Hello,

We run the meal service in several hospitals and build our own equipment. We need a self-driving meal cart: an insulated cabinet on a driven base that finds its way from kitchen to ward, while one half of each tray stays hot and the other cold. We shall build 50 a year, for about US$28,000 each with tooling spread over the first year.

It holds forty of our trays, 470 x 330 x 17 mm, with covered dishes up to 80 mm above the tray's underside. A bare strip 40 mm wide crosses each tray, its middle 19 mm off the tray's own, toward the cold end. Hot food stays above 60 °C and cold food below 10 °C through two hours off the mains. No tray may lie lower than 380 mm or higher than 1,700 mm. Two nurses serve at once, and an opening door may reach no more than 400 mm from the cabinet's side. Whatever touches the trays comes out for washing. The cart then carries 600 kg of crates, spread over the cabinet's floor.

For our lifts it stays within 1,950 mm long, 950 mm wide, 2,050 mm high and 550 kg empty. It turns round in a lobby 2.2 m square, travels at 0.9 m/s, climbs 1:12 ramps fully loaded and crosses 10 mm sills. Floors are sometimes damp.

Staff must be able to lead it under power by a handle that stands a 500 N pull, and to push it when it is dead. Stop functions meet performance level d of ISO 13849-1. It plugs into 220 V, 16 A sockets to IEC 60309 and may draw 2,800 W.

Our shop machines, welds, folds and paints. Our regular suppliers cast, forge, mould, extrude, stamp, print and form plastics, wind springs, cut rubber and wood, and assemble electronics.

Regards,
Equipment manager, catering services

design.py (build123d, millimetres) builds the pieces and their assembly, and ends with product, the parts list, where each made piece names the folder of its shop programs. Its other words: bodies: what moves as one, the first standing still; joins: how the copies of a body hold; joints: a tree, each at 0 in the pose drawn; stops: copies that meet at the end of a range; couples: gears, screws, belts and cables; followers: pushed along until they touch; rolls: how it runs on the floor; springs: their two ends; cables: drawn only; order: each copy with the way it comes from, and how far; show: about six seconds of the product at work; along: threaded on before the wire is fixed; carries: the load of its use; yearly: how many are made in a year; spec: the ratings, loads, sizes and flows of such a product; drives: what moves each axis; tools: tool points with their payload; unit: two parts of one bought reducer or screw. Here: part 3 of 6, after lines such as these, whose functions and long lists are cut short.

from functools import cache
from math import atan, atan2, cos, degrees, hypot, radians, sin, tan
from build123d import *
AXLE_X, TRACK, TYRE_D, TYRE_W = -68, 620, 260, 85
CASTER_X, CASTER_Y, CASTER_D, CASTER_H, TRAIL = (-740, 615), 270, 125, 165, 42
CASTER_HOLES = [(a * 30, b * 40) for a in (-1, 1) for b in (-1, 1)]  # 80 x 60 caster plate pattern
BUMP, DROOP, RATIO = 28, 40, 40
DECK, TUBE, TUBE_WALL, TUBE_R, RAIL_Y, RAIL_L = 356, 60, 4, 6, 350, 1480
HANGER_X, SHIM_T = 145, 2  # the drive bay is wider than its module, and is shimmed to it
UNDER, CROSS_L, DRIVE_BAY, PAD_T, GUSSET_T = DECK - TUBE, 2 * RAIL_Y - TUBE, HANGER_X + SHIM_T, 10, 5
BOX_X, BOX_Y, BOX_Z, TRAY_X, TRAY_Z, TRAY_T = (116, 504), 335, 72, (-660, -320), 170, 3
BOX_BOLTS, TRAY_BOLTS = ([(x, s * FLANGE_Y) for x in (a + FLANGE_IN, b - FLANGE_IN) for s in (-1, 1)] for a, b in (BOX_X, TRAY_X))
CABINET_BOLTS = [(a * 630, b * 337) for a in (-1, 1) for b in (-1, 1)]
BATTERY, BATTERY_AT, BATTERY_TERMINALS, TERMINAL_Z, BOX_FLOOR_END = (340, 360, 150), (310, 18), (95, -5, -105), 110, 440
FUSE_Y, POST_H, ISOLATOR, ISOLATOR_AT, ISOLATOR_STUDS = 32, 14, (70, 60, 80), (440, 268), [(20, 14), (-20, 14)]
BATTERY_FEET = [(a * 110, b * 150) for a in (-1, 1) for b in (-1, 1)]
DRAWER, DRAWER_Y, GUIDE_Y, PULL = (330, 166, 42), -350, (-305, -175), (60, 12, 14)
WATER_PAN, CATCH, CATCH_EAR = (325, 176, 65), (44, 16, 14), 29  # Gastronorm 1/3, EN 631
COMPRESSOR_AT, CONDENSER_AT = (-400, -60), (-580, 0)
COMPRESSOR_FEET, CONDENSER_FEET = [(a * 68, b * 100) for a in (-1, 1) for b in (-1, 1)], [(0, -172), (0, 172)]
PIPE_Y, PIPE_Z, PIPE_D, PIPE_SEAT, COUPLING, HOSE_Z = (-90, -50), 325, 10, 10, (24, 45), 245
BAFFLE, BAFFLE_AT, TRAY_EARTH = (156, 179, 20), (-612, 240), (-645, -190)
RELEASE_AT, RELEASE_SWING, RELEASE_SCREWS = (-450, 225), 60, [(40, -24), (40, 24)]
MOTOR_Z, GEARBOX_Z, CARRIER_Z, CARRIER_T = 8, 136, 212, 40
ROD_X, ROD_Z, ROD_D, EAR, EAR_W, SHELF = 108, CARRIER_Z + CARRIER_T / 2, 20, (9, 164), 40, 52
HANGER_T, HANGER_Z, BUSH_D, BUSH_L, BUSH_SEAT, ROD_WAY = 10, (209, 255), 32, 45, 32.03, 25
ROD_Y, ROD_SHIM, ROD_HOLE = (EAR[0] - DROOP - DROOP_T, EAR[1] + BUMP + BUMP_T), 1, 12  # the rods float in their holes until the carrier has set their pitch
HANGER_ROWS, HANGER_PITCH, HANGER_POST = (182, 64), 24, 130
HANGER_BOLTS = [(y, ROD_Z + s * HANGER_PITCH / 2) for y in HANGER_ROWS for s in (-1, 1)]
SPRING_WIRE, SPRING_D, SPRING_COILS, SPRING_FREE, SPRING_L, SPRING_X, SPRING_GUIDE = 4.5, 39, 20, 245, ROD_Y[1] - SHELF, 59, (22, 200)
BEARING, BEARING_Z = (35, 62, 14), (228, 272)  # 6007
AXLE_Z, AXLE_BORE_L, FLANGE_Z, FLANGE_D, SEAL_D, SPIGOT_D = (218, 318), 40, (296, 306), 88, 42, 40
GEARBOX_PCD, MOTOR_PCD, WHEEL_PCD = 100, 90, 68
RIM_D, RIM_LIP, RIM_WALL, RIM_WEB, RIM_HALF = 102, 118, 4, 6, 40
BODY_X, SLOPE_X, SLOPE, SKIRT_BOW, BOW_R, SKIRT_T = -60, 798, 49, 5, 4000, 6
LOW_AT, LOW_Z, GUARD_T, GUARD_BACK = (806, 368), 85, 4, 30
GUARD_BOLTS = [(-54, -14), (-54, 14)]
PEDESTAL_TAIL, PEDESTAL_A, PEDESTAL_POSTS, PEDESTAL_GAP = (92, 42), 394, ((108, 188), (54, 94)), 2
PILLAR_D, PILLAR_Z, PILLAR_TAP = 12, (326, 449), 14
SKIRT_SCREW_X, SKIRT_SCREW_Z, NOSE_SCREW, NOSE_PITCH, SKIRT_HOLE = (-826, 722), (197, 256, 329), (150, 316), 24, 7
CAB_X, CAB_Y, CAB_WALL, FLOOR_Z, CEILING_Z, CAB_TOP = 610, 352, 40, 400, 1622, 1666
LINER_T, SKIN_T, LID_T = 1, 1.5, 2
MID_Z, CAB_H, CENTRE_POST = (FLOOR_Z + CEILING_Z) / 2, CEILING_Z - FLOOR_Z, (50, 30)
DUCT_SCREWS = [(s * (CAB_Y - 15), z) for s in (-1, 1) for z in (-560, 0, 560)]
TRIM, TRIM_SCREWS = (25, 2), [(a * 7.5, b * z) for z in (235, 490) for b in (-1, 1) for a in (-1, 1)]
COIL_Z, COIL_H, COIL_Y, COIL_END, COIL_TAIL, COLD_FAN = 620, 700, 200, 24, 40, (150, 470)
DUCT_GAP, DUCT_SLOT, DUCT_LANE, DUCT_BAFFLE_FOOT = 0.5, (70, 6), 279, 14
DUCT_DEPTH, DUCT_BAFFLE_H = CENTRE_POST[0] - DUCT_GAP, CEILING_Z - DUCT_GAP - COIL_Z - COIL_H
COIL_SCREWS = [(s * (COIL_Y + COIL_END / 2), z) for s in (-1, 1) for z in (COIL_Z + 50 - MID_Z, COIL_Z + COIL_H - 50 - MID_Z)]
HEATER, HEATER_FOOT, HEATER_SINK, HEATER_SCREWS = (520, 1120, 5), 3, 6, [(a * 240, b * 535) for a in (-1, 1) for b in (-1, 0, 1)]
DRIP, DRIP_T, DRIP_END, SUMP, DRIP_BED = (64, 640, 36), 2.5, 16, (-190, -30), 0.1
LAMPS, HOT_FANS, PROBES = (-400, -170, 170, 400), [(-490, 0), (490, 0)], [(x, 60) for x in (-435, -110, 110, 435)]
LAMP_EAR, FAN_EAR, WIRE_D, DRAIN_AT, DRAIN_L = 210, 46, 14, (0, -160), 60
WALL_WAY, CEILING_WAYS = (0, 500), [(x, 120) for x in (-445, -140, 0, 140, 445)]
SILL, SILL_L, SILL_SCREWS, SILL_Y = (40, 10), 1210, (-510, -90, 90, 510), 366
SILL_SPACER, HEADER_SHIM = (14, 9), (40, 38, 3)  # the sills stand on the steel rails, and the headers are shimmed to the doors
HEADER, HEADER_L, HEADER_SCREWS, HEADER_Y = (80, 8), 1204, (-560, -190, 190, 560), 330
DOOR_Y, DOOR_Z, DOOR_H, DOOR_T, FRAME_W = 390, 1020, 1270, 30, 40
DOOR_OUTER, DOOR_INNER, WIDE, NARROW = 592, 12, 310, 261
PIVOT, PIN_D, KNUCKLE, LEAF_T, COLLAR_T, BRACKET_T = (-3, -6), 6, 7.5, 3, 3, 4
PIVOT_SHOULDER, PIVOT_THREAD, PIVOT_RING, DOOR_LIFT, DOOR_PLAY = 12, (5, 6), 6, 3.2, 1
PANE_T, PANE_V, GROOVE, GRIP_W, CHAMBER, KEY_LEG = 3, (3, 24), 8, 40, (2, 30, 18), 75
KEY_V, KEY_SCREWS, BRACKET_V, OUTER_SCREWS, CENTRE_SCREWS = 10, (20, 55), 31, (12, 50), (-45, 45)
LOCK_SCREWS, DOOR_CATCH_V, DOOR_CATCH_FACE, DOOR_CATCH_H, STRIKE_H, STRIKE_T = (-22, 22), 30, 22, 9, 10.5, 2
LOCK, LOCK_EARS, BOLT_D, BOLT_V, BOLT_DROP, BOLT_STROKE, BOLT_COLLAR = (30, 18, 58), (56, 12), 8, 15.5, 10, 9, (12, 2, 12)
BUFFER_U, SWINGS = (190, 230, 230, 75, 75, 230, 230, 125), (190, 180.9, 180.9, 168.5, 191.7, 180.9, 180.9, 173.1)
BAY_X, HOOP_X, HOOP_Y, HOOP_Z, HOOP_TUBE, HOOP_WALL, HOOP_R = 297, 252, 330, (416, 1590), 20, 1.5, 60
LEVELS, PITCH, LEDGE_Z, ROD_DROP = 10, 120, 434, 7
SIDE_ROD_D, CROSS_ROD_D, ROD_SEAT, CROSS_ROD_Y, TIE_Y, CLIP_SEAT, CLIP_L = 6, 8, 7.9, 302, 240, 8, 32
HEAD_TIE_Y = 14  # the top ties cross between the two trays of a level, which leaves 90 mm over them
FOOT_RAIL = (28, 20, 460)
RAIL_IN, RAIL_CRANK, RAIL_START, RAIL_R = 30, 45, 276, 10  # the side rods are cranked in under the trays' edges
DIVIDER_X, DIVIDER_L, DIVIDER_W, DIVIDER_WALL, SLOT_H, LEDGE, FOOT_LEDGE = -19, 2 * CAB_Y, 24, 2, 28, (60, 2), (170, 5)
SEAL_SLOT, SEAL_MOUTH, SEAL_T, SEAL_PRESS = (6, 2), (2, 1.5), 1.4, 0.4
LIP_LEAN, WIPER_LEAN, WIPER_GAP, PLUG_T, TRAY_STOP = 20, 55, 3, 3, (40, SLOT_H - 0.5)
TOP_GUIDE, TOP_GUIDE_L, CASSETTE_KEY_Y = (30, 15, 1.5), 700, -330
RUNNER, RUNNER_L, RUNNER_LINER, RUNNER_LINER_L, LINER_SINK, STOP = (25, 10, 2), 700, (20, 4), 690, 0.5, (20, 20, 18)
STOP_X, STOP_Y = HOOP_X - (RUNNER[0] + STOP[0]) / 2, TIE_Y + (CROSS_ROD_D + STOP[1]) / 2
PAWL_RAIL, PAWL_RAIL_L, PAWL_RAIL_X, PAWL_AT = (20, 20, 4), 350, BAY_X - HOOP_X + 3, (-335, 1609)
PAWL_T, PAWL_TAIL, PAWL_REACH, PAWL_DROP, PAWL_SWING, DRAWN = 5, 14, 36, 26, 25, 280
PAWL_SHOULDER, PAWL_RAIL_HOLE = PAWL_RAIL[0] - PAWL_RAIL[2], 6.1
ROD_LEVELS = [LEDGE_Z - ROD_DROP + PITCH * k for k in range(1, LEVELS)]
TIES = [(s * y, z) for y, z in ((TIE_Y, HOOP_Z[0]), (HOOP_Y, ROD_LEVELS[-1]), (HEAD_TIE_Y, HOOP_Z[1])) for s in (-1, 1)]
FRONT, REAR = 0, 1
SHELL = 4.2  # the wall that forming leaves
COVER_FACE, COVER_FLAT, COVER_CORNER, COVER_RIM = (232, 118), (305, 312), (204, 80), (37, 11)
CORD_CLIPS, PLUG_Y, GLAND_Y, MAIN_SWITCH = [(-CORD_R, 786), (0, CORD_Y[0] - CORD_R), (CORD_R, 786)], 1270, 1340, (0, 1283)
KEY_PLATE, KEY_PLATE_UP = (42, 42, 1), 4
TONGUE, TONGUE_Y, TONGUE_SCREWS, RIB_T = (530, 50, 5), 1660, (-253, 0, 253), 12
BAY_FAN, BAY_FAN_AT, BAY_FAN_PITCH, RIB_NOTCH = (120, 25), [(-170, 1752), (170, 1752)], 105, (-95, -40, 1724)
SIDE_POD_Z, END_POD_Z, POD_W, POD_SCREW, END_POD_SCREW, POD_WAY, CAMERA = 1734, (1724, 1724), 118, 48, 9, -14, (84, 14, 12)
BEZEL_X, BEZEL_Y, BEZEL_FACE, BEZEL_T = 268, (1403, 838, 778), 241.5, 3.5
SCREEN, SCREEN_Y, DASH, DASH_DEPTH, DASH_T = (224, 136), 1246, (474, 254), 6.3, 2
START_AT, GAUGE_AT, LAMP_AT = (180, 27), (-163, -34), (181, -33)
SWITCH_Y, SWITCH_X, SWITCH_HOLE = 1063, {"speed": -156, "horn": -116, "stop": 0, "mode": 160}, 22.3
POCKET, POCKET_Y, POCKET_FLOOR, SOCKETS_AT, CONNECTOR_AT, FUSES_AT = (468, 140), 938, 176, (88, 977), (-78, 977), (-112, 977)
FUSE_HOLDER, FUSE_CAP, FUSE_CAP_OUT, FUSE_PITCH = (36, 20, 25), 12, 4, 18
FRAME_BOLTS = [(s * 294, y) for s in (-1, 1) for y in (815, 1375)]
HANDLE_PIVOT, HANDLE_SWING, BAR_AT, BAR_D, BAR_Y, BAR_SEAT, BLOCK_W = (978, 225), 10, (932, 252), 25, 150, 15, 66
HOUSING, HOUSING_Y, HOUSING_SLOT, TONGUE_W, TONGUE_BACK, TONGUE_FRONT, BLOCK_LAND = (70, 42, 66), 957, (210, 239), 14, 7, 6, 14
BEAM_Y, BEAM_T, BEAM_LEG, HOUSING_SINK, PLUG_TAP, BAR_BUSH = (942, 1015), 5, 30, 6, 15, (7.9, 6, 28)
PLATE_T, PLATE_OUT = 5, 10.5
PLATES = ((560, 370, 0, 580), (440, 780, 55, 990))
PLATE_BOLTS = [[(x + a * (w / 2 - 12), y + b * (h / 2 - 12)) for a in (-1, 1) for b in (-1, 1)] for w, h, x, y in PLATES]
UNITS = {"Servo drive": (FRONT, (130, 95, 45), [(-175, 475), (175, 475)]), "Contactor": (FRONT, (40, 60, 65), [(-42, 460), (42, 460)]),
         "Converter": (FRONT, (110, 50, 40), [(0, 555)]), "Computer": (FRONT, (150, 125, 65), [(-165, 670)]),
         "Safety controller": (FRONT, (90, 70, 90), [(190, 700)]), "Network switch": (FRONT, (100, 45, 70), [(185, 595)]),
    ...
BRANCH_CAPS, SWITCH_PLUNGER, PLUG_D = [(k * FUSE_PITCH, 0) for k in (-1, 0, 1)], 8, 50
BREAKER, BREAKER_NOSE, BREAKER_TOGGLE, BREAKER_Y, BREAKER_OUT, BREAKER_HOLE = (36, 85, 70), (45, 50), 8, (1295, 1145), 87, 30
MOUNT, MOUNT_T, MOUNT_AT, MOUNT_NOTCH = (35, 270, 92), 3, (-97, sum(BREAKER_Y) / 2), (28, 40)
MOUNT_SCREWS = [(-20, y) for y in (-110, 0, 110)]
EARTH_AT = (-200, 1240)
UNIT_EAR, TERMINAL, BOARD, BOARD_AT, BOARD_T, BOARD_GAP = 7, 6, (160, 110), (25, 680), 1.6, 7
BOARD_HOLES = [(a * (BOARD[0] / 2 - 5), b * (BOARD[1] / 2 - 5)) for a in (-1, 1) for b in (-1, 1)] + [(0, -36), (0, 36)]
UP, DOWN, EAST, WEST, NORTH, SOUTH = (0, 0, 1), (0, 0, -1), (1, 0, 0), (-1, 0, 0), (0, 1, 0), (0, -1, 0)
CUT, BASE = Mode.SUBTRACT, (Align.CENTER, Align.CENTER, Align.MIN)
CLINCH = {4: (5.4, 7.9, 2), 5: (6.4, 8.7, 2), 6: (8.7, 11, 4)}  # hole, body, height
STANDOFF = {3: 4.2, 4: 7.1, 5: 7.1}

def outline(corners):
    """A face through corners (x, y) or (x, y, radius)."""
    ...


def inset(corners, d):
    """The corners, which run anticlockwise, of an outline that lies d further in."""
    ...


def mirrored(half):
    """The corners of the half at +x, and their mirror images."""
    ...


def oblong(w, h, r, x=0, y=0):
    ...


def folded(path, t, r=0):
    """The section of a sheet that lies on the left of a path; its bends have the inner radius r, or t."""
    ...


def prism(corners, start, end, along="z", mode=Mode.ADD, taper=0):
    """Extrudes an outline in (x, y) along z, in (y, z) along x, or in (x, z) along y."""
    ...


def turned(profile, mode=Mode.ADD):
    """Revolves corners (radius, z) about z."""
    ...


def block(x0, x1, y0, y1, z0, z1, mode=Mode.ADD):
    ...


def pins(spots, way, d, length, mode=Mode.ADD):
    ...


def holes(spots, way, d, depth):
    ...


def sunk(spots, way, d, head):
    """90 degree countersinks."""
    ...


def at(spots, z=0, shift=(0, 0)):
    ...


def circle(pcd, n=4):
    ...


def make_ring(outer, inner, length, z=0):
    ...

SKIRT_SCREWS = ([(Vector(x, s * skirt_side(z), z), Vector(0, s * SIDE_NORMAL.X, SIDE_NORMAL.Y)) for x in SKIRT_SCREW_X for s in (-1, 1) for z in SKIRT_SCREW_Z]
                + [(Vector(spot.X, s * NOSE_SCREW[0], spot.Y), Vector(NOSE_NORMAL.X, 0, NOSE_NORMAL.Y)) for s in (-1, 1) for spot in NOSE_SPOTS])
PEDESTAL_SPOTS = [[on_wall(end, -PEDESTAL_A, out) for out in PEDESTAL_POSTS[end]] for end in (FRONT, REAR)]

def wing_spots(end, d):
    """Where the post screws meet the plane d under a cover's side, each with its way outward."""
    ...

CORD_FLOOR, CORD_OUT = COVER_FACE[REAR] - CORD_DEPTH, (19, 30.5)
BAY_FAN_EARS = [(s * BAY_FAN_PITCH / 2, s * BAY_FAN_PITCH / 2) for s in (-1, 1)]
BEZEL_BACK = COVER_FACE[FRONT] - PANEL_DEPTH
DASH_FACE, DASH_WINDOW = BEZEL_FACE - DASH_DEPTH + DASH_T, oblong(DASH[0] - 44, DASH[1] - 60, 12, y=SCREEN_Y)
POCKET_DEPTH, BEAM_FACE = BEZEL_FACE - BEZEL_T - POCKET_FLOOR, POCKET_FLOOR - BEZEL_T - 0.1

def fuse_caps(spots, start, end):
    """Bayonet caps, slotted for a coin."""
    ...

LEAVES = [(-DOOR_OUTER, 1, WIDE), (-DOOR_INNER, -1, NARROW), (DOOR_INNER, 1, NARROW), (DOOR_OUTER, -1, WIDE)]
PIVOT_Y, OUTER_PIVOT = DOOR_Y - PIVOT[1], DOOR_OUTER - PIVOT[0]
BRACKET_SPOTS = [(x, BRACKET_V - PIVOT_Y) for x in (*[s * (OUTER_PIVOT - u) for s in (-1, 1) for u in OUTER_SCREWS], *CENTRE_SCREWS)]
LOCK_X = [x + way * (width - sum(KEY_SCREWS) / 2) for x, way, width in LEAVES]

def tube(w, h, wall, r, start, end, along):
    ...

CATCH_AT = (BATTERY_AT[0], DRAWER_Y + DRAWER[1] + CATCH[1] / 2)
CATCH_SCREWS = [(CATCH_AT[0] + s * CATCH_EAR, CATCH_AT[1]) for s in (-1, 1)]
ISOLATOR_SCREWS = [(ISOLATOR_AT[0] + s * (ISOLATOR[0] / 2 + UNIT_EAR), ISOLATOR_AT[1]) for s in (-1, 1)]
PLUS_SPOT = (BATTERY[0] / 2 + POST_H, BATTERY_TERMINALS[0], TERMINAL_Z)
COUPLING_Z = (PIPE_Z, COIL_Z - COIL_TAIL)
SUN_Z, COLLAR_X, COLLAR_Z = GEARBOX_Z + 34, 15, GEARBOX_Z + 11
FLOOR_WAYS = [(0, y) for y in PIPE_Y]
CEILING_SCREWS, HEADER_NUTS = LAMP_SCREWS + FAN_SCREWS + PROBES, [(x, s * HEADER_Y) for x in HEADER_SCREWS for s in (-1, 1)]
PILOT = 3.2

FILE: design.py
def make_centre_post():
    with BuildPart() as p:
        tube(*CENTRE_POST, 1.5, 3, -CAB_H / 2, CAB_H / 2, "z")
        holes([(-CENTRE_POST[0] / 2, 0, z) for y, z in DUCT_SCREWS if y > 0], EAST, PILOT + 0.1, CENTRE_POST[0])
        holes([(x, -CENTRE_POST[1] / 2, z) for x, z in TRIM_SCREWS], NORTH, 2.7, 1.5)
    return p.part


def make_centre_trim():
    """Faces a centre post between the gaskets of the two cold doors."""
    w, t = TRIM
    with BuildPart() as p:
        Box(w, t, CAB_H)
        holes([(x, -t / 2, z) for x, z in TRIM_SCREWS], NORTH, 4, t)
    return p.part


COLD_FAN_SCREWS = [(COLD_FAN[0] + s * 52, COLD_FAN[1] + s * 52) for s in (-1, 1)]


def make_duct_panel():
    """Its fan blows the chamber's air into a box over the evaporator, whose one way out is down through the fins.
    From under them it rises in the lane on each side, and comes back by two slots at every level."""
    low, high = DRIP[2] + 2 - CAB_H / 2, CAB_H / 2 - DUCT_GAP
    with BuildPart() as p:
        with BuildSketch():
            add(outline(oblong(2 * CAB_Y - 8, high - low, 3, y=(low + high) / 2)))
            with Locations(*[(s * DUCT_LANE, LEDGE_Z + PITCH * (k + 0.5) - MID_Z) for s in (-1, 1) for k in range(LEVELS)]):
                SlotOverall(*DUCT_SLOT, mode=CUT)
            with Locations(*[(COLD_FAN[0], COLD_FAN[1] + 14 * k) for k in range(-2, 3)]):
                SlotOverall(84, 8, mode=CUT)
        extrude(amount=LINER_T)
        holes(at(DUCT_SCREWS + COLD_FAN_SCREWS), UP, 4.5, LINER_T)
        holes(at(COIL_SCREWS), UP, 5, LINER_T)
    return p.part


def make_duct_baffle():
    """A side of the fans' box, from the evaporator's end plate up to the ceiling."""
    with BuildPart() as p:
        prism(folded([(DUCT_BAFFLE_FOOT, 0), (0, 0), (0, -DUCT_DEPTH)], LINER_T), -DUCT_BAFFLE_H / 2, DUCT_BAFFLE_H / 2, "y")
    return p.part


def make_evaporator():
    """Drawn where it stands. It fills the duct from panel to panel; its fins are drawn coarse"""
    x = -CENTRE_POST[0] / 2
    with BuildPart() as p:
        block(x, x + DUCT_DEPTH, -COIL_Y - COIL_END, COIL_Y + COIL_END, COIL_Z, COIL_Z + COIL_H)
        with Locations((x + DUCT_DEPTH / 2, 0, COIL_Z)), GridLocations(0, 20, 1, 2 * COIL_Y // 20 - 1):
            Box(DUCT_DEPTH - 3, 18, COIL_H, align=BASE, mode=CUT)
        pins([(0, -COIL_Y, COIL_Z + PIPE_D)], NORTH, PIPE_D + 4, 2 * COIL_Y)
        pins(at(FLOOR_WAYS, COIL_Z - COIL_TAIL), UP, PIPE_D, COIL_TAIL + PIPE_D)
        holes(at(FLOOR_WAYS, COIL_Z - COIL_TAIL), UP, PIPE_D - 2, COIL_TAIL)
        holes([(x, y, z + MID_Z) for y, z in COIL_SCREWS], EAST, 4, 12)
    return p.part


def make_blower(size, depth, spots, tapped):
    with BuildPart() as p:
        prism(oblong(size, size, 8), 0, depth)
        holes([(0, 0, 0 if tapped else depth)], UP if tapped else DOWN, size * 0.7, depth - 4)
        pins([(0, 0, 4)], UP, size * 0.3, depth - 8)
        if not tapped:
            prism(oblong(14, 2 * FAN_EAR + 14, 5), 0, 2)
        holes(at(spots), UP, 4 if tapped else 4.5, 12 if tapped else 2)
    return p.part


def make_heater():
    """Stands off the liner on six feet, whose wide holes let it grow. At 120 C it gives a 65 C chamber 370 W, against a loss of 270 W.
    Its face is 3 mm of silicone, on which skin stays under 60 C, and its screws lie too deep for a finger."""
    face = -HEATER_FOOT - HEATER[2]
    with BuildPart() as p:
        prism(oblong(*HEATER[:2], 30), face, -HEATER_FOOT)
        pins(at(HEATER_SCREWS), DOWN, 20, HEATER_FOOT)
        holes(at(HEATER_SCREWS, face), UP, 7, -face)
        holes(at(HEATER_SCREWS, face), UP, 12, HEATER_SINK)
    return p.part


def make_lamp():
    with BuildPart() as p:
        prism(oblong(22, 2 * LAMP_EAR + 16, 4), 0, 2)
        pins([(0, 20 - LAMP_EAR, 9)], NORTH, 16, 2 * LAMP_EAR - 40)
        holes([(0, s * LAMP_EAR, 0) for s in (-1, 1)], UP, 4.5, 2)
    return p.part


def make_probe():
    with BuildPart() as p:
        prism(oblong(10, 24, 4, y=6), 0, 2)
        pins([(0, 8, 4)], NORTH, 6, 30)
        holes([(0, 0, 0)], UP, 4.5, 2)
    return p.part


def make_channel(section, length):
    w, h, t = section
    with BuildPart() as p:
        prism(mirrored([(w / 2, 0), (w / 2, h), (w / 2 - t, h), (w / 2 - t, t)]), -length / 2, length / 2, "x")
    return p.part


def make_runner():
    with BuildPart() as p:
        add(make_channel(RUNNER, RUNNER_L))
        holes([(0, 0, 0)], UP, 4.5, RUNNER[2])
    return p.part


def make_runner_liner():
    """Held by one sunk screw in its middle, so that it can grow both ways."""
    w, t = RUNNER_LINER
    with BuildPart() as p:
        Box(RUNNER_LINER_L, w, t, align=BASE)
        holes([(0, 0, 0)], UP, 4.5, t)
        sunk([(0, 0, t)], DOWN, 4.5, 9 + 2 * LINER_SINK)
    return p.part


PAWL_RAIL_Y = 2 - CAB_Y + PAWL_RAIL_L / 2


def make_pawl_rail():
    """Welded under the ceiling, at z = 0. Its legs carry the screw on both sides of the pawl, and have holes at both ends, to fit either bay.
    The tapped leg hangs 2 mm over the cold hoop, and keeps a drawn cassette level."""
    w, _, t = PAWL_RAIL
    with BuildPart() as p:
        add(make_channel(PAWL_RAIL, PAWL_RAIL_L))
        for y, d in ((-w / 2, PIVOT_THREAD[0]), (w / 2 - t, PAWL_RAIL_HOLE)):
            holes([(s * (PAWL_RAIL_Y - PAWL_AT[0]), y, CEILING_Z - PAWL_AT[1]) for s in (-1, 1)], NORTH, d, t)
    return p.part


def make_pawl():
    """Its x runs into the cabinet. It hangs by its weight with its tail on the rail, and rides over the tie of a cassette that is pushed in."""
    rail = CEILING_Z - PAWL_RAIL[2] - PAWL_AT[1]
    tip, boss = Vector(PAWL_REACH, rail).rotate(Axis.Z, -PAWL_SWING), rail - 2
    with BuildPart() as p:
        prism([(-PAWL_TAIL, rail), (-PAWL_TAIL, -boss, 8), (2, -boss, 10), (tip.X - 4, -PAWL_DROP, 2), (tip.X, -PAWL_DROP, 1), (tip.X, tip.Y), (3, boss, 6), (6 - PAWL_TAIL, rail)], -PAWL_T / 2, PAWL_T / 2)
        holes([(0, 0, -PAWL_T / 2)], UP, PIN_D + 0.25, PAWL_T)
    return p.part


def make_cassette_stop():
    """One against each runner ends a cassette's travel, at both ends of its foot tie. One under the ceiling meets the divider of a cassette that comes the wrong way round."""
    with BuildPart() as p:
        Box(*STOP, align=BASE)
    return p.part


def make_plate(end):
    w, h, x, y = PLATES[end]
    with BuildPart() as p:
        prism(oblong(w, h, 6, x, y), 0, PLATE_T)
        holes(at(PLATE_BOLTS[end]), UP, 5.5, PLATE_T)
        holes(at(unit_screws(end)), UP, 4, PLATE_T)
        if end == FRONT:
            holes(at(BOARD_HOLES, 0, BOARD_AT), UP, STANDOFF[3], PLATE_T)
        else:
            holes(at(MOUNT_SCREWS, 0, MOUNT_AT), UP, 4, PLATE_T)
    return p.part


def unit_feet(w, h, _):
    return [(s * (w / 2 + UNIT_EAR), y) for s in (-1, 1) for y in ((-h / 4, h / 4) if h > 200 else (0,))]


def unit_screws(end):
    return [(x + a, y + b) for side, size, spots in UNITS.values() if side == end for x, y in spots for a, b in unit_feet(*size)]


def make_unit(name):
    """A cased unit with two ears and cooling ribs. Its terminals face the front cover, or stand above and below in the shallow rear one."""
    end, (w, h, depth), _ = UNITS[name]
    with BuildPart() as p:
        prism(oblong(w, h, 3), 0, depth)
        prism(oblong(w + 4 * UNIT_EAR, h * 0.6, 3), 0, 2)
        if w > 120:
            with Locations((0, 0, depth)), GridLocations(w / 8, 0, 7, 1):
                Box(w / 16, h, 16, mode=CUT)
        if end == FRONT:
            block(-0.45 * w, 0.45 * w, -h / 4, h / 4, depth - 8, depth + TERMINAL)
        else:
            block(-0.45 * w, 0.45 * w, -h / 2 - TERMINAL, h / 2 + TERMINAL, depth / 2 - 7, depth / 2 + 7)
        if name == "Branch fuses":
            fuse_caps(BRANCH_CAPS, depth, CORD_FLOOR + FUSE_CAP_OUT - PLATE_OUT - PLATE_T)
        if name == "Plug switch":
            pins([(0, 0, 0)], UP, SWITCH_PLUNGER, CORD_FLOOR + CORD_OUT[1] - PLUG_D / 2 - PLATE_OUT - PLATE_T)
        holes(at(unit_feet(w, h, depth)), UP, 4.5, 2)
    return p.part


BREAKER_EARS = [(0, s * (BREAKER[1] / 2 + UNIT_EAR)) for s in (-1, 1)]


def make_breaker():
    """Its back is on z = 0, its terminals are above and below, and its toggle and test button are on its nose."""
    (w, h, depth), (nose, shoulder) = BREAKER, BREAKER_NOSE
    with BuildPart() as p:
        prism(oblong(w, h, 1), 0, shoulder)
        prism(oblong(w, nose, 1), shoulder, depth)
        prism(oblong(14, h + 4 * UNIT_EAR, 3), 0, 2)
        block(-10, 10, -8, -2, depth, depth + BREAKER_TOGGLE)
        pins([(0, 7, depth)], UP, 7, 2)
        holes(at(BREAKER_EARS), UP, 4.5, 2)
    return p.part


def make_breaker_mount():
    """An angle on the rear plate; the breakers' leads pass its notch."""
    (foot, length, h), (gap, deep) = MOUNT, MOUNT_NOTCH
    with BuildPart() as p:
        prism(folded([(-foot, 0), (0, 0), (0, h)], MOUNT_T), -length / 2, length / 2, "y")
        prism(oblong(gap, 2 * deep, 8, y=h), -MOUNT_T, 0, "x", CUT)
        holes(at(MOUNT_SCREWS), UP, 4.5, MOUNT_T)
        holes([(0, y + ear - MOUNT_AT[1], BREAKER_OUT - PLATE_OUT - PLATE_T) for y in BREAKER_Y for _, ear in BREAKER_EARS], WEST, 4, MOUNT_T)
    return p.part


# ---------------------------------------------------------------- tray cassettes

HOOP_GAP = 0.4  # the ends are butt welded shut and dressed; drawn open


def make_hoop():
    (z0, z1), half = HOOP_Z, HOOP_TUBE / 2
    with BuildPart() as p:
        with BuildLine() as way:
            FilletPolyline((0, HOOP_GAP / 2, z1), (0, HOOP_Y, z1), (0, HOOP_Y, z0), (0, -HOOP_Y, z0), (0, -HOOP_Y, z1), (0, -HOOP_GAP / 2, z1), radius=HOOP_R)
        with BuildSketch(Plane(origin=(0, HOOP_GAP / 2, z1), x_dir=EAST, z_dir=NORTH)):
            RectangleRounded(HOOP_TUBE, HOOP_TUBE, 3)
            RectangleRounded(HOOP_TUBE - 2 * HOOP_WALL, HOOP_TUBE - 2 * HOOP_WALL, 3 - HOOP_WALL, mode=CUT)
        sweep(path=way.line)
        holes([(-half, y, z) for y, z in TIES], EAST, 5.5, HOOP_WALL)
        holes([(half, y, z) for y, z in TIES], WEST, 10, HOOP_WALL)
    return p.part


def make_hole_plug():
    with BuildPart() as p:
        turned([(0, -4), (4.7, -4), (5.6, -HOOP_WALL - 0.2), (5.5, -HOOP_WALL - 0.2), (5.5, 0), (6.2, 0), (5.9, 0.6), (0, 0.6)])
    return p.part


SIDE_ROD_L, CROSS_ROD_L, TIE_L = 2 * HOOP_Y - HOOP_TUBE, 2 * (HOOP_X - CLIP_SEAT), 2 * HOOP_X - HOOP_TUBE


RAIL_RISE = ROD_DROP - SIDE_ROD_D / 2
RAIL_THROW = hypot(RAIL_IN, RAIL_RISE)
RAIL_END = RAIL_START - RAIL_THROW / tan(radians(RAIL_CRANK))


def make_side_rod():
    """Its ends carry the clips, and its middle is a rail under the trays, level with the ledge."""
    half = [(0, SIDE_ROD_L / 2), (0, RAIL_START), (-RAIL_THROW, RAIL_END)]
    with BuildPart() as p:
        with BuildLine() as way:
            FilletPolyline(*half, *[(x, -y) for x, y in half[::-1]], radius=RAIL_R)
        with BuildSketch(Plane.XZ.offset(-SIDE_ROD_L / 2)):
            Circle(SIDE_ROD_D / 2)
        sweep(path=way.line)
    return p.part


def make_foot_rail():
    """Welded to a hoop's foot, level with the lowest ledge, where the hoop's corners leave no room for a side rod."""
    w, h, length = FOOT_RAIL
    with BuildPart() as p:
        prism(folded([(0, -h), (0, 0), (-w, 0)], SKIN_T), -length / 2, length / 2, "y")
        for s in (-1, 1):
            prism([(-6, s * length / 2), (-w, s * length / 2), (-w, s * (length / 2 - w + 6))], -h, 0, mode=CUT)
    return p.part


def make_rod(d, length, tapped=False, staked=False):
    """A rod that carries a divider is pinched on both sides of it, which raises ears that heat and washing can't loosen. The jaws close sideways, under the ledge."""
    with BuildPart() as p:
        Cylinder(d / 2, length)
        for s in (-1, 1) if staked else ():
            span = [DIVIDER_X + s * (DIVIDER_W / 2 + gap) for gap in (0.1, 2.6)]
            block(-d / 2 - 0.8, d / 2 + 0.8, -1.25, 1.25, *span)
            for side in (-1, 1):
                block(-d, d, side * (d / 2 - 0.7), side * d, *span, CUT)
        if tapped:
            holes([(0, 0, -length / 2)], UP, 5, 13)
            holes([(0, 0, length / 2)], DOWN, 5, 13)
    return p.part


def make_rod_clip():
    """Forks over a side rod along z, next to the hoop; its fin guides the tray's edge. It is moulded along z."""
    r = SIDE_ROD_D / 2 + 0.03
    with BuildPart() as p:
        with BuildSketch() as jaw:
            add(outline([(-6, -5.6, 4), (5.5, -5.6, 1), (5.5, 5.6, 1), (-6, 5.6, 4)]))
            Circle(r, mode=CUT)
            add(outline([(0, -r), (3, -r), (6, -3.8), (6, 3.8), (3, r), (0, r)]), mode=CUT)
        for way in (UP, DOWN):
            extrude(jaw.sketch, HOOP_Y - HOOP_TUBE / 2 - CROSS_ROD_Y - 0.1, dir=way, taper=0.6)
        revolve(outline([(-CLIP_L, 0), (-4, 0), (-4, 3.5), (-6, ROD_DROP), (-CLIP_L, ROD_DROP)]), Axis.X)
        prism([(-26, -5), (-14, -20, 4), (2, -20, 4), (2, -5)], -1.25, 1.25)
        prism([(2, 5), (2, 20, 4), (-8, 20, 3), (-16, 5)], -1.25, 1.25)
        holes([(-CLIP_L, 0, 0)], EAST, ROD_SEAT, CLIP_L - CLIP_SEAT)
    return p.part


# A divider's height, its ledge, and where its two rods pass. The lowest trays lie on the foot's ledge and the two foot rails.
# Its ends lie flush with the cabinet's faces, where the door gaskets press on them.
HEAD_Z, TOP_LEDGE = CEILING_Z - TOP_GUIDE[2] - WIPER_GAP, ROD_LEVELS[-1] + ROD_DROP
DIVIDERS = {"level": (PITCH - SLOT_H, LEDGE, CROSS_ROD_Y, ROD_DROP), "top": (PITCH - SLOT_H, LEDGE, HOOP_Y, ROD_DROP),
            "foot": (LEDGE_Z - FLOOR_Z - WIPER_GAP, FOOT_LEDGE, TIE_Y, LEDGE_Z - HOOP_Z[0]), "head": (HEAD_Z - TOP_LEDGE - SLOT_H, None, HEAD_TIE_Y, HEAD_Z - HOOP_Z[1])}


def divider_section(kind):
    """Outside and void. A T-slot in its underside takes a seal, and the head has another on top."""
    (h, ledge, *_), w, wall = DIVIDERS[kind], DIVIDER_W / 2, DIVIDER_WALL
    mouth, slot, deep = SEAL_MOUTH[0] / 2, SEAL_SLOT[0] / 2, SEAL_MOUTH[1] + SEAL_SLOT[1]
    groove, hump = [(slot, deep), (slot, SEAL_MOUTH[1]), (mouth, SEAL_MOUTH[1]), (mouth, 0), (w, 0, 2)], [(slot + 1.5, deep + 1.5), (slot + 1.5, wall), (w - wall, wall)]
    below, above = (lambda half: [(x, y - h, *r) for x, y, *r in half]), (lambda half: [(x, -y, *r) for x, y, *r in half[::-1]])
    top = [(w, -ledge[1]), (ledge[0] / 2, -ledge[1], 0.8), (ledge[0] / 2, 0, 0.8)] if ledge else above(groove)
    return mirrored(below(groove) + top), mirrored(below(hump) + ([(w - wall, -wall)] if ledge else above(hump)))


def rod_holes(kind):
    *_, y, drop = DIVIDERS[kind]
    return [(-DIVIDER_W / 2, -drop, s * y) for s in (-1, 1)]


def make_divider(kind):
    section, void = divider_section(kind)
    with BuildPart() as p:
        prism(section, -DIVIDER_L / 2, DIVIDER_L / 2)
        prism(void, -DIVIDER_L / 2, DIVIDER_L / 2, mode=CUT)
        holes(rod_holes(kind), EAST, ROD_SEAT, DIVIDER_W)
    return p.part


def make_divider_plug(kind):
    """Welded into a divider's end and dressed flush."""
    with BuildPart() as p:
        prism(inset(divider_section(kind)[1], 0.05), -PLUG_T / 2, PLUG_T / 2)
    return p.part


def make_divider_foam(kind):
    with BuildPart() as p:
        prism(divider_section(kind)[1], PLUG_T - DIVIDER_L / 2, DIVIDER_L / 2 - PLUG_T)
        holes(rod_holes(kind), EAST, CROSS_ROD_D + 0.1, DIVIDER_W)
    return p.part


def seal_section(gap, lean):
    """A soft blade on a T-foot, which is tight in its slot. It leans across the gap below y = 0, and presses on the far side."""
    foot, stem, tip = SEAL_SLOT[0] / 2 + 0.1, SEAL_T / 2, -gap - SEAL_PRESS
    shift, wide = -tip * tan(radians(lean)), SEAL_T / cos(radians(lean))
    half = [(stem, SEAL_MOUTH[1]), (foot, SEAL_MOUTH[1]), (foot, SEAL_MOUTH[1] + SEAL_SLOT[1])]
    knee = (wide - SEAL_T) / tan(radians(lean))
    return [(-stem, -knee - 0.2), (shift + stem - wide, tip), (shift + stem, tip), (stem, -0.2), *mirrored(half)]


LIP_L = (DIVIDER_L - TRAY_STOP[0]) / 2


def make_lip():
    """Closes half a tray slot. Its outer end, at z = 0, is square and meets the door's gasket; it leans, so that a tray's rim folds it aside."""
    with BuildPart() as p:
        prism(seal_section(SLOT_H, LIP_LEAN), -LIP_L, 0)
    return p.part


def make_wiper():
    """Seals the foot divider on the floor, and the head divider in its guide."""
    with BuildPart() as p:
        prism(seal_section(WIPER_GAP, WIPER_LEAN), -DIVIDER_L / 2, DIVIDER_L / 2)
    return p.part


def make_tray_stop():
    """Stands in the middle of a ledge, between the two trays of a level, and fills the slot there."""
    with BuildPart() as p:
        Box(DIVIDER_W, *TRAY_STOP, align=BASE)
    return p.part


# ---------------------------------------------------------------- standard parts

HEADS = {"ISO4762": {4: (7, 4), 5: (8.5, 5), 6: (10, 6), 8: (13, 8)}, "ISO7380": {3: (5.7, 1.65), 4: (7.6, 2.2), 5: (9.5, 2.75), 6: (10.5, 3.3), 10: (17.5, 5.5)},
         "ISO7045": {3: (5.6, 2.4)}, "TAPPING": {3.5: (6.6, 2.9), 4.2: (8, 3.5)}, "ISO4017": {8: (13, 5.3)}, "ISO10642": {4: (8.96, 2.48), 6: (13.44, 3.72)}}

NUTS = {"ISO4032": {3: (5.5, 2.4)}, "ISO10511": {3: (5.5, 4), 4: (7, 5)}}


@cache
def make_standard(name):
    kind, size = name.split()
    d, length = (*(float(v) for v in size.lstrip("M").split("x")), 0)[:2]
    r = d / 2
    with BuildPart() as p:
        if kind in NUTS:
            flats, height = NUTS[kind][d]
            prism(circle(flats / cos(radians(30)), 6), 0, height)
            holes([(0, 0, 0)], UP, d, height)
        elif kind == "CLINCH":
            hole, body, height = CLINCH[d]
            turned([(r, -0.9), (hole / 2, -0.9), (hole / 2, 0), (body / 2, 0), (body / 2, height), (r, height)])
        elif kind == "STANDOFF":
            add(make_ring(STANDOFF[d], d, length))
        elif kind in ("STUD", "ISO4026"):
            pins([(0, 0, 0)], DOWN if kind == "ISO4026" else UP, d, length)
        else:
            head, height = HEADS[kind][d]
            tip = [(0, -length), (r, 0.8 * d - length)] if kind == "TAPPING" else [(0, -length), (r, -length)]
            if kind == "ISO10642":
                turned([*tip, (r, -height), (head / 2, 0), (0, 0)])
            elif kind == "ISO4017":
                turned([*tip, (r, 0), (0, 0)])
                prism(circle(head / cos(radians(30)), 6), 0, height)
            else:
                crown = [(head / 2, height)] if kind == "ISO4762" else [(head / 2, height * 0.3), (head * 0.27, height)]
                turned([*tip, (r, 0), (head / 2, 0), *crown, (0, height)])
            if kind in ("ISO4762", "ISO7380"):
                prism(circle(d * (0.9 if kind == "ISO4762" else 0.7), 6), height * 0.4, height, mode=CUT)
    return p.part


# ---------------------------------------------------------------- where the copies stand

def facing(spot, way):
    """The place whose z points that way."""
    return Plane(origin=spot, z_dir=way).location


def row(frames, spots, way=UP):
    """Places at spots in each frame; a screw's head points that way."""
    return [frame * facing(spot, way) for frame in frames for spot in spots]


def within(frames, *places):
    return [frame * place for frame in frames for place in places]


HERE, HALF, FLIP = Location(), Rot(0, 0, 180), Rot(180, 0, 0)
SIDES = [HERE, HALF]  # left, right
WALLS = [Plane(origin=(-CAB_X, 0, 0), x_dir=SOUTH, z_dir=WEST).location, Plane(origin=(CAB_X, 0, 0), x_dir=NORTH, z_dir=EAST).location]
NOSE, TAIL = WALLS
MODULES = [Pos(AXLE_X, 0, TYRE_D / 2) * side * Rot(90, 0, 0) for side in SIDES]
RODS, SEATS = ([m * Pos(s * x, 0, ROD_Z) * Rot(-90, 0, 0) for m in MODULES for s in (-1, 1)] for x in (ROD_X, SPRING_X))
HANGER_POSTS = [Pos(AXLE_X, 0, UNDER) * side * Pos(DRIVE_BAY + TUBE / 2, s * ROD_Z, 0) for side in (HALF, HERE) for s in (-1, 1)]
CASTERS = [Pos(x, s * CASTER_Y, CASTER_H) for x in CASTER_X for s in (-1, 1)]
CORNERS = [Pos(BODY_X + a * LOW_AT[0], b * LOW_AT[1], 0) * Rot(0, 0, degrees(atan2(b, a))) for a in (-1, 1) for b in (-1, 1)]
FLOOR, CEILING = Pos(0, 0, FLOOR_Z) * FLIP, Pos(0, 0, CEILING_Z)
LINERS = within(WALLS, Pos(0, MID_Z, -CAB_WALL))
DUCTS = [side * Plane(origin=(-CENTRE_POST[0] / 2, 0, MID_Z), x_dir=SOUTH, z_dir=WEST).location for side in SIDES]
DOORS = [side * Pos(x, -DOOR_Y, DOOR_Z) * Rot(0, 90 - 90 * way, 0) for side in SIDES for x, way, _ in LEAVES]
WIDTHS = [width for *_, width in LEAVES] * 2
DOOR_TOP, SILL_TOP, HEADER_Z = DOOR_Z + DOOR_H / 2, DECK + SILL_SPACER[1] + SILL[1], CAB_TOP + HEADER_SHIM[2]
STRIKES = [side * Pos(x, KEY_V - DOOR_Y, DOOR_TOP) for side in SIDES for x in LOCK_X]
DOOR_CATCHES, LOCKS = ([side * Pos(x, v - DOOR_Y, HEADER_Z) for side in SIDES for x in LOCK_X] for v in (0, BOLT_V))
BRACKET_Z = (SILL_TOP + BRACKET_T / 2, HEADER_Z - BRACKET_T / 2)
PIVOTS = [(x + way * PIVOT[0], -PIVOT_Y) for x, way, _ in LEAVES]
BAYS = [side * Pos(BAY_X, 0, 0) for side in (HALF, HERE)]  # front, rear
HOOPS = within(BAYS, HALF * Pos(HOOP_X, 0, 0), Pos(HOOP_X, 0, 0))
UPRIGHT, ALONG_X = Rot(90, 0, 0), Rot(0, 90, 0)
RUNNERS = within(HOOPS, Pos(0, 0, FLOOR_Z) * Rot(0, 0, 90))
PAWL_SEATS = [Plane(origin=(s * (PAWL_RAIL_X + PAWL_RAIL[2]), *PAWL_AT), z_dir=(s, 0, 0)).location for s in (-1, 1)]
PAWLS = [Plane(origin=(seat * Pos(0, 0, (PIVOT_RING + PAWL_SHOULDER - PAWL_RAIL[2]) / 2)).position, x_dir=NORTH, z_dir=EAST).location for seat in PAWL_SEATS]
LEDGES = [LEDGE_Z + PITCH * k for k in range(LEVELS)]
DIVIDER_Z = {"foot": LEDGES[:1], "level": LEDGES[1:-1], "top": LEDGES[-1:], "head": [HEAD_Z]}
DASH_PLACE = NOSE * Pos(0, SCREEN_Y, DASH_FACE)
BAR_ENDS = [NOSE * Plane(origin=(s * BAR_Y, *BAR_AT), x_dir=DOWN, z_dir=(s, 0, 0)).location for s in (-1, 1)]
END_PODS = [WALLS[end] * Pos(0, END_POD_Z[end], COVER_FACE[end]) for end in (FRONT, REAR)]
PANEL_FACE = (BEZEL_BACK, COVER_FACE[REAR])
SWITCH = {name: NOSE * Pos(x, SWITCH_Y, BEZEL_FACE) for name, x in SWITCH_X.items()} | {"start": DASH_PLACE * Pos(*START_AT), "main": TAIL * Pos(*MAIN_SWITCH, COVER_FACE[REAR] + KEY_PLATE[2])}
PANEL_T = {"start": DASH_T, "main": SHELL + KEY_PLATE[2]}
SENSOR = NOSE * Plane(origin=(-HOUSING[0] / 2, *HANDLE_PIVOT), x_dir=NORTH, z_dir=WEST).location
HANDLE_AXIS = NOSE * Pos(0, *HANDLE_PIVOT) * ALONG_X
PILLARS = PEDESTAL_SPOTS[FRONT] + PEDESTAL_SPOTS[REAR]
RELEASE = Pos(RELEASE_AT[0], -BOX_Y, RELEASE_AT[1]) * UPRIGHT
BAY_FANS = [TAIL * Pos(*spot, -RIB_T - 0.5 - BAY_FAN[1]) for spot in BAY_FAN_AT]
BOARD_PLACE = NOSE * Pos(*BOARD_AT, PLATE_OUT)

MOUNT_PLACE, HOLDER_PLACE, CONNECTOR = TAIL * Pos(*MOUNT_AT, PLATE_OUT + PLATE_T), NOSE * Pos(*FUSES_AT, BEAM_FACE - BEAM_T), NOSE * Pos(*CONNECTOR_AT, BEAM_FACE)
BREAKERS = [TAIL * Plane(origin=(MOUNT_AT[0] - MOUNT_T, y, BREAKER_OUT), x_dir=UP, z_dir=WEST).location for y in BREAKER_Y]
BOX_FLOOR, TRAY_FLOOR = BOX_Z + TRAY_T, TRAY_Z + TRAY_T
PLUS_POST = Pos(*BATTERY_AT, BOX_FLOOR) * Plane(origin=PLUS_SPOT, x_dir=UP, z_dir=EAST).location
EARTHS = [TAIL * Pos(*EARTH_AT), *[Pos(x, EARTH_AT[0], UNDER) * FLIP for x in CASTER_X[::-1]], Pos(*TRAY_EARTH, TRAY_FLOOR)]  # cabinet, chassis aft and forward, cooling tray


def doors(places, only=None):
    """The same places in each door, or in each door of one width."""
    return [door * place for door, width in zip(DOORS, WIDTHS) if only in (None, width) for place in places(width)]


def dividers(heights, *ends):
    """Places in the partition of each cassette; with ends, one at so far from its middle on each side."""
    return within(BAYS, *[Pos(DIVIDER_X, 0, z) * side * Pos(0, -y, 0) * UPRIGHT for z in heights for y in ends or (0,) for side in SIDES[:1 + len(ends)]])


def wing_places(d, sign):
    return [WALLS[end] * facing(spot, Vector(way) * sign) for end in (FRONT, REAR) for spot, way in wing_spots(end, d)]


rail_places = lambda w: [Pos(w / 2, 0, s * DOOR_H / 2) * Rot(0, 90 * s, 0) for s in (-1, 1)]
pane_places = lambda w: [Pos((w - GRIP_W) / 2, v + PANE_T, 0) * UPRIGHT for v in PANE_V]

AT = {
    "Left rail": [Pos(0, -RAIL_Y, DECK - TUBE / 2)], "Right rail": [Pos(0, RAIL_Y, DECK - TUBE / 2)],
    "Tube cap": [facing((BODY_X + a * RAIL_L / 2, b * RAIL_Y, DECK - TUBE / 2), (a, 0, 0)) for b in (-1, 1) for a in (-1, 1)] + row(HANGER_POSTS, [(0, 0, -HANGER_POST)], DOWN),
    "Hanger post": HANGER_POSTS, "Large rivet nut": row([HERE], at(CABINET_BOLTS, DECK)) + row([HERE], at(BOX_BOLTS + TRAY_BOLTS, UNDER), DOWN),
    "Small rivet nut": row(SIDES, [(x, -SILL_Y, DECK) for x in SILL_SCREWS]),
    "Caster beam": [Pos(x, 0, DECK - TUBE / 2) for x in CASTER_X],
    "Drive beam": [Pos(AXLE_X, 0, DECK - TUBE / 2) * side * Pos(DRIVE_BAY + TUBE / 2, 0, 0) for side in (HALF, HERE)],
    "Caster post": within(CASTERS, Pos(0, 0, PAD_T)), "Caster pad": CASTERS, "Caster plate": CASTERS, "Caster fork": CASTERS,
    "Caster wheel": within(CASTERS, Pos(TRAIL, 0, CASTER_D / 2 - CASTER_H) * UPRIGHT), "Caster bolt": row(CASTERS, at(CASTER_HOLES, -5), DOWN),
    "Gusset": within(CORNERS, Pos(0, 0, UNDER - GUSSET_T)), "Scanner guard": CORNERS, "Guard bolt": row(CORNERS, at(GUARD_BOLTS, UNDER - GUSSET_T - GUARD_T), DOWN),
    "Corner stay": [Plane(origin=(x, 0, 0), x_dir=(0, s, 0), z_dir=(s, 0, 0)).location for x in SKIRT_SCREW_X for s in (-1, 1)],
    "Nose stay": [Pos(0, s * NOSE_SCREW[0], 0) * UPRIGHT for s in (-1, 1)], "Skirt screw": [facing(spot, way) for spot, way in SKIRT_SCREWS],
    "Front pillar foot": [HALF * Pos(CAB_X, -PEDESTAL_A, PILLAR_Z[0])], "Rear pillar foot": [Pos(CAB_X, -PEDESTAL_A, PILLAR_Z[0])], "Scanner pillar": row([HERE], at(PILLARS, PILLAR_Z[0])),
    "Low scanner": within(CORNERS, Pos(0, 0, LOW_Z)), "Low scanner hood": within(CORNERS, Pos(0, 0, LOW_Z)),
    "Low scanner screw": row(CORNERS, [(-GUARD_BACK - GUARD_T, s * 20, LOW_Z + 70) for s in (-1, 1)], WEST),
    "Battery box": [HERE], "Battery": [Pos(*BATTERY_AT, BOX_FLOOR)], "Battery screw": row([HERE], at(BATTERY_FEET, BOX_Z, BATTERY_AT), DOWN),
    "Fuse block": [PLUS_POST], "Fuse screw": [PLUS_POST * Pos(0, 0, 3)], "Main contactor": [Pos(*ISOLATOR_AT, BOX_FLOOR)],
    "Drawer catch": [Pos(*CATCH_AT, BOX_FLOOR)], "Box screw": row([HERE], at(CATCH_SCREWS + ISOLATOR_SCREWS, BOX_FLOOR + 2)),
    "Drawer pull": [Pos(BATTERY_AT[0], DRAWER_Y, BOX_FLOOR + DRAWER[2] / 2)], "Water pan": [Pos(BATTERY_AT[0], DRAWER_Y + WATER_PAN[1] / 2, BOX_FLOOR + LINER_T)],
    "Box bolt": row([HERE], at(BOX_BOLTS, UNDER - TRAY_T), DOWN), "Drain drawer": [Pos(BATTERY_AT[0], DRAWER_Y + DRAWER[1] / 2, BOX_FLOOR)],
    "Drawer guide": within([Pos(BATTERY_AT[0], sum(GUIDE_Y) / 2, BOX_FLOOR) * side for side in SIDES], Pos(DRAWER[0] / 2 + 0.4, 0, 0)),
    "Cooling tray": [HERE], "Tray bolt": row([HERE], at(TRAY_BOLTS, UNDER - TRAY_T), DOWN), "Compressor": [Pos(*COMPRESSOR_AT, TRAY_FLOOR)], "Condenser": [Pos(*CONDENSER_AT, TRAY_FLOOR)],
    "Cooling screw": row([HERE], at(COMPRESSOR_FEET, TRAY_FLOOR + 3, COMPRESSOR_AT) + at(CONDENSER_FEET, TRAY_FLOOR + 3, CONDENSER_AT)) + row([RELEASE], at(RELEASE_SCREWS, 3)),
    "Cooling nut": row([HERE], at(COMPRESSOR_FEET, TRAY_Z, COMPRESSOR_AT) + at(CONDENSER_FEET, TRAY_Z, CONDENSER_AT), DOWN) + row([RELEASE], at(RELEASE_SCREWS, -TRAY_T), DOWN),
    "Air baffle": [Pos(BAFFLE_AT[0], s * BAFFLE_AT[1], TRAY_FLOOR) for s in (-1, 1)], "Release base": [RELEASE], "Release lever": [RELEASE],
    "Refrigerant pipe": row([HERE], at(FLOOR_WAYS, PIPE_Z)), "Pipe coupling": row([HERE], [spot for z in COUPLING_Z for spot in at(FLOOR_WAYS, z)]),

    "Hanger": within(MODULES, Pos(0, 0, ROD_Z) * Rot(0, 180, 0), Pos(0, 0, ROD_Z)),
    "Hanger bolt": [m * facing((s * (DRIVE_BAY + TUBE_WALL), y, z), (s, 0, 0)) for m in MODULES for s in (-1, 1) for y, z in HANGER_BOLTS],
    "Hanger shim": [m * Plane(origin=(s * HANGER_X, y, ROD_Z), x_dir=UP, z_dir=(s, 0, 0)).location for m in MODULES for s in (-1, 1) for y in HANGER_ROWS],
    "Guide rod": within(RODS, Pos(0, 0, ROD_Y[0])), "Rod shim": within(RODS, Pos(0, 0, ROD_Y[1] - ROD_SHIM)),
    "Rod screw": [place for rod, seat in zip(RODS, SEATS) for place in (rod * Pos(0, 0, ROD_Y[0] - HANGER_T) * FLIP, *within([rod, seat], Pos(0, 0, ROD_Y[1] + HANGER_T)))],
    "Guide bush": within(RODS, Pos(0, 0, EAR[0]), Pos(0, 0, EAR[1] - BUSH_L)), "Drive spring": within(SEATS, Pos(0, 0, SHELF)), "Spring guide": within(SEATS, Pos(0, 0, ROD_Y[1])),
    "Droop stop": within(RODS, Pos(0, 0, ROD_Y[0])), "Bump stop": within(RODS, Pos(0, 0, EAR[1] + BUMP)),
    **{name: MODULES for name in ("Wheel carrier", "Bearing cartridge", "Axle", "Bearing spacer", "Axle seal", "Gearbox", "Gearbox output", "Gearbox input", "Drive key", "Motor", "Motor rotor")},
    **{name: within(MODULES, *[Pos(0, 0, z) for z in BEARING_Z]) for name in ("Bearing outer ring", "Bearing inner ring")},
    "Collar screw": row(MODULES, [(COLLAR_X, 6, COLLAR_Z)], NORTH), "Axle nut": within(MODULES, Pos(0, 0, BEARING_Z[0] - 8)),
    "Gearbox screw": row(MODULES, at(circle(GEARBOX_PCD), CARRIER_Z + CARRIER_T)), "Motor screw": row(MODULES, at(circle(MOTOR_PCD), GEARBOX_Z - 10), DOWN),
    "Inner rim": within(MODULES, Pos(0, 0, FLANGE_Z[1] + RIM_WEB) * FLIP), "Outer rim": within(MODULES, Pos(0, 0, FLANGE_Z[1] + RIM_WEB)),
    "Tyre": within(MODULES, Pos(0, 0, TRACK / 2)), "Wheel bolt": row(MODULES, at(circle(WHEEL_PCD), FLANGE_Z[1] + 2 * RIM_WEB)),

    "Floor pan": [FLOOR], "Floor skin": [FLOOR], "Floor foam": [FLOOR], "Ceiling pan": [CEILING], "Ceiling skin": [CEILING], "Ceiling foam": [CEILING],
    "Wall pan": LINERS, "Wall wool": LINERS, "Wall foam": LINERS, "Front wall skin": [NOSE], "Rear wall skin": [TAIL],
    "Wall bush": within(WALLS, Pos(WALL_WAY[0], WALL_WAY[1] + MID_Z, 0)), "Ceiling bush": row([HERE], at(CEILING_WAYS, CAB_TOP)),
    "Centre post": within(SIDES, Pos(0, CENTRE_POST[1] / 2 - CAB_Y, MID_Z)), "Duct panel": DUCTS, "Duct screw": row(DUCTS, at(DUCT_SCREWS, LINER_T)),
    "Centre trim": within(SIDES, Pos(0, -CAB_Y - TRIM[1] / 2, MID_Z)), "Trim screw": row(SIDES, [(x, -CAB_Y - TRIM[1], MID_Z + z) for x, z in TRIM_SCREWS], SOUTH),
    "Duct baffle": [DUCTS[0] * Pos(0, COIL_Z + COIL_H + DUCT_BAFFLE_H / 2 - MID_Z) * side * Pos(COIL_Y + COIL_END - 2, 0) for side in SIDES],
    "Evaporator": [HERE], "Cold fan": within(DUCTS, Pos(*COLD_FAN) * Rot(0, 180, 90)), "Evaporator screw": row(DUCTS[:1], at(COIL_SCREWS, LINER_T)),
    "Fan screw": row(DUCTS, at(COLD_FAN_SCREWS, LINER_T)), "Pipe bush": row([HERE], at(FLOOR_WAYS, FLOOR_Z + DRIP_BED + DRIP_T)),
    "Drip tray": [Pos(0, 0, FLOOR_Z + DRIP_BED + DRIP[2]) * Rot(0, 180, 0)],
    "Heater": LINERS, "Heater screw": row(LINERS, at(HEATER_SCREWS, HEATER_SINK - HEATER_FOOT - HEATER[2]), DOWN), "Heater nut": row(LINERS, at(HEATER_SCREWS, LINER_T)),
    "UV lamp": [CEILING * Pos(x, 0, 0) * FLIP for x in LAMPS], "Hot fan": [CEILING * Pos(*spot) * FLIP for spot in HOT_FANS],
    "Probe": [CEILING * Pos(*spot) * Rot(0, 180, 0) for spot in PROBES], "Ceiling screw": row([CEILING], at(CEILING_SCREWS, -2), DOWN),
    "Drain pipe": [Pos(*DRAIN_AT, FLOOR_Z - LINER_T)], "Cabinet bolt": row([HERE], at(CABINET_BOLTS, DECK + LID_T)),
    "Runner": RUNNERS, "Runner liner": within(RUNNERS, Pos(0, 0, RUNNER[2])), "Runner screw": within(RUNNERS, Pos(0, 0, RUNNER[2] + RUNNER_LINER[1] - LINER_SINK)),
    "Runner nut": row(RUNNERS, [(0, 0, -LINER_T)], DOWN), "Pawl rail": [Pos(0, PAWL_RAIL_Y, CEILING_Z) * side * Pos(PAWL_RAIL_X + PAWL_RAIL[0] / 2, 0, 0) * Rot(0, 0, 90) * FLIP for side in (HALF, HERE)],
    "Cassette pawl": PAWLS, "Pawl ring": PAWL_SEATS, "Pawl screw": PAWL_SEATS, "Cassette stop": [Pos(s * (BAY_X + side * STOP_X), STOP_Y, FLOOR_Z) for s in (-1, 1) for side in (-1, 1)],
    "Top guide": within(BAYS, Pos(DIVIDER_X, 0, CEILING_Z) * Rot(0, 0, 90) * FLIP), "Cassette key": [Pos(s * (BAY_X - DIVIDER_X), CASSETTE_KEY_Y, CEILING_Z) * FLIP for s in (-1, 1)],
    "Header nut": row([HERE], at(HEADER_NUTS, CAB_TOP - LID_T), DOWN), "Wing nut insert": wing_places(SHELL + SKIN_T, -1),
    "Frame nut": row([NOSE], at(FRAME_BOLTS, -SKIN_T), DOWN), "Plate standoff": [place for end in (FRONT, REAR) for place in row([WALLS[end]], at(PLATE_BOLTS[end], -SKIN_T))],

    "Hoop": HOOPS, "Side rod": within(HOOPS, *[Pos(0, 0, z) * Rot(0, degrees(atan2(RAIL_RISE, RAIL_IN)), 0) for z in ROD_LEVELS]),
    "Foot rail": within(HOOPS, Pos(-HOOP_TUBE / 2, 0, LEDGE_Z)),
    "Cross rod": within(BAYS, *[Pos(0, s * CROSS_ROD_Y, z) * ALONG_X for z in ROD_LEVELS[:-1] for s in (-1, 1)]),
    "Rod clip": within(BAYS, *[Pos(0, s * CROSS_ROD_Y, z) * side * Pos(HOOP_X, 0, 0) * UPRIGHT for z in ROD_LEVELS[:-1] for side in (HALF, HERE) for s in (-1, 1)]),
    **{name: dividers(DIVIDER_Z["level"]) for name in ("Divider", "Divider foam")},
    **{f"{kind.title()} {what}": dividers(DIVIDER_Z[kind]) for kind in ("foot", "top", "head") for what in ("divider", "foam")},
    **{name: dividers(heights, (DIVIDER_L - PLUG_T) / 2) for name, heights in (("Foot plug", LEDGES[:1]), ("Divider plug", LEDGES[1:]), ("Head plug", [HEAD_Z]))},
    "Tray lip": dividers([z + SLOT_H for z in LEDGES], DIVIDER_L / 2), "Tray stop": within(BAYS, *[Pos(DIVIDER_X, 0, z) for z in LEDGES]),
    "Wiper": within(BAYS, Pos(DIVIDER_X, 0, FLOOR_Z + WIPER_GAP) * UPRIGHT, Pos(DIVIDER_X, 0, HEAD_Z) * UPRIGHT * FLIP),
    "Hole plug": row(HOOPS, [(HOOP_TUBE / 2, y, z) for y, z in TIES], EAST),
    "Tie rod": within(BAYS, *[Pos(0, y, z) * ALONG_X for y, z in TIES]),
    "Tie screw": [bay * facing((s * (HOOP_X - HOOP_TUBE / 2 + HOOP_WALL), y, z), (s, 0, 0)) for bay in BAYS for s in (-1, 1) for y, z in TIES],

    "Door stile": doors(lambda w: [HERE, Pos(w, 0, 0) * Rot(0, 180, 0)]), "Wide door rail": doors(rail_places, WIDE), "Narrow door rail": doors(rail_places, NARROW),
    "Corner key": doors(lambda w: [Pos(x, KEY_V, s * DOOR_H / 2) * turn * Rot(-90 * s, 0, 0) for x, turn in ((0, HERE), (w, HALF)) for s in (-1, 1)]),
    "Door grip": doors(lambda w: [Pos(w - FRAME_W, 0, 0) * Rot(0, 180, 0)]), "Wide pane": doors(pane_places, WIDE), "Narrow pane": doors(pane_places, NARROW),
    "Wide glazing": doors(pane_places, WIDE), "Narrow glazing": doors(pane_places, NARROW),
    "Wide gasket": doors(lambda w: [HERE], WIDE), "Narrow gasket": doors(lambda w: [HERE], NARROW),
    "Hinge leaf": doors(lambda w: [Pos(0, 0, s * (DOOR_H + LEAF_T) / 2) for s in (-1, 1)]),
    "Leaf screw": doors(lambda w: [facing((u, KEY_V, s * (DOOR_H / 2 + LEAF_T)), (0, 0, s)) for s in (-1, 1) for u in KEY_SCREWS]),
    "Strike": STRIKES, "Strike screw": row(STRIKES, [(s * (KEY_SCREWS[1] - KEY_SCREWS[0]) / 2, 0, STRIKE_T) for s in (-1, 1)]),
    "Door catch": DOOR_CATCHES, "Catch screw": row(DOOR_CATCHES, [(u, DOOR_CATCH_V, -2) for u in LOCK_SCREWS], DOWN),
    "Door lock": LOCKS, "Lock bolt": LOCKS, "Lock screw": row(LOCKS, [(u, 0, HEADER[1] + 2) for u in LOCK_SCREWS]),
    "Door buffer": [door * facing((u, 0, way * (FRAME_W - DOOR_H) / 2), SOUTH) for door, u, (_, way, _) in zip(DOORS, BUFFER_U, LEAVES * 2)],
    "Sill": within(SIDES, Pos(0, 0, SILL_TOP - SILL[1])), "Sill screw": row(SIDES, [(x, -SILL_Y, SILL_TOP) for x in SILL_SCREWS]),
    "Sill spacer": row(SIDES, [(x, -SILL_Y, DECK) for x in SILL_SCREWS]), "Header shim": within(SIDES, *[Pos(x, -HEADER_Y, CAB_TOP) for x in HEADER_SCREWS]),
    "Header": within(SIDES, Pos(0, 0, HEADER_Z)), "Header screw": row(SIDES, [(x, -HEADER_Y, HEADER_Z + HEADER[1]) for x in HEADER_SCREWS]),
    **{name: [side * Pos(s * OUTER_PIVOT, -PIVOT_Y, z) * Rot(0, 90 + 90 * s, 0) for side in SIDES for s in (-1, 1)] for name, z in zip(("Outer bracket", "Top outer bracket"), BRACKET_Z)},
    **{name: within(SIDES, Pos(0, -PIVOT_Y, z)) for name, z in zip(("Centre bracket", "Top centre bracket"), BRACKET_Z)},
    "Pivot pin": row(SIDES, at(PIVOTS, SILL_TOP + BRACKET_T)), "Pivot ring": row(SIDES, at(PIVOTS, DOOR_TOP + LEAF_T)), "Pivot screw": row(SIDES, at(PIVOTS, HEADER_Z - BRACKET_T), DOWN),
    "Bracket screw": row(SIDES, at(BRACKET_SPOTS, SILL_TOP + BRACKET_T)) + row(SIDES, at(BRACKET_SPOTS, HEADER_Z - BRACKET_T), DOWN),

    "Skirt": [HERE], "Front cover": [NOSE], "Rear cover": [TAIL], "Front cap": [NOSE], "Rear cap": [TAIL], "Roof": [HERE],
    **{name: [wall * Pos(0, 0, -RIB_T / 2 - 0.5)] for name, wall in zip(("Roof rib", "Fan rib"), WALLS)}, "Bay fan": BAY_FANS, "Bay fan screw": row(BAY_FANS, at(BAY_FAN_EARS), DOWN),
    "Roof tongue": [WALLS[end] * Pos(0, TONGUE_Y, PANEL_FACE[end] - SHELL) for end in (FRONT, REAR)],
    "Roof screw": [place for end in (FRONT, REAR) for place in row([WALLS[end]], [(x, TONGUE_Y, PANEL_FACE[end]) for x in TONGUE_SCREWS])],
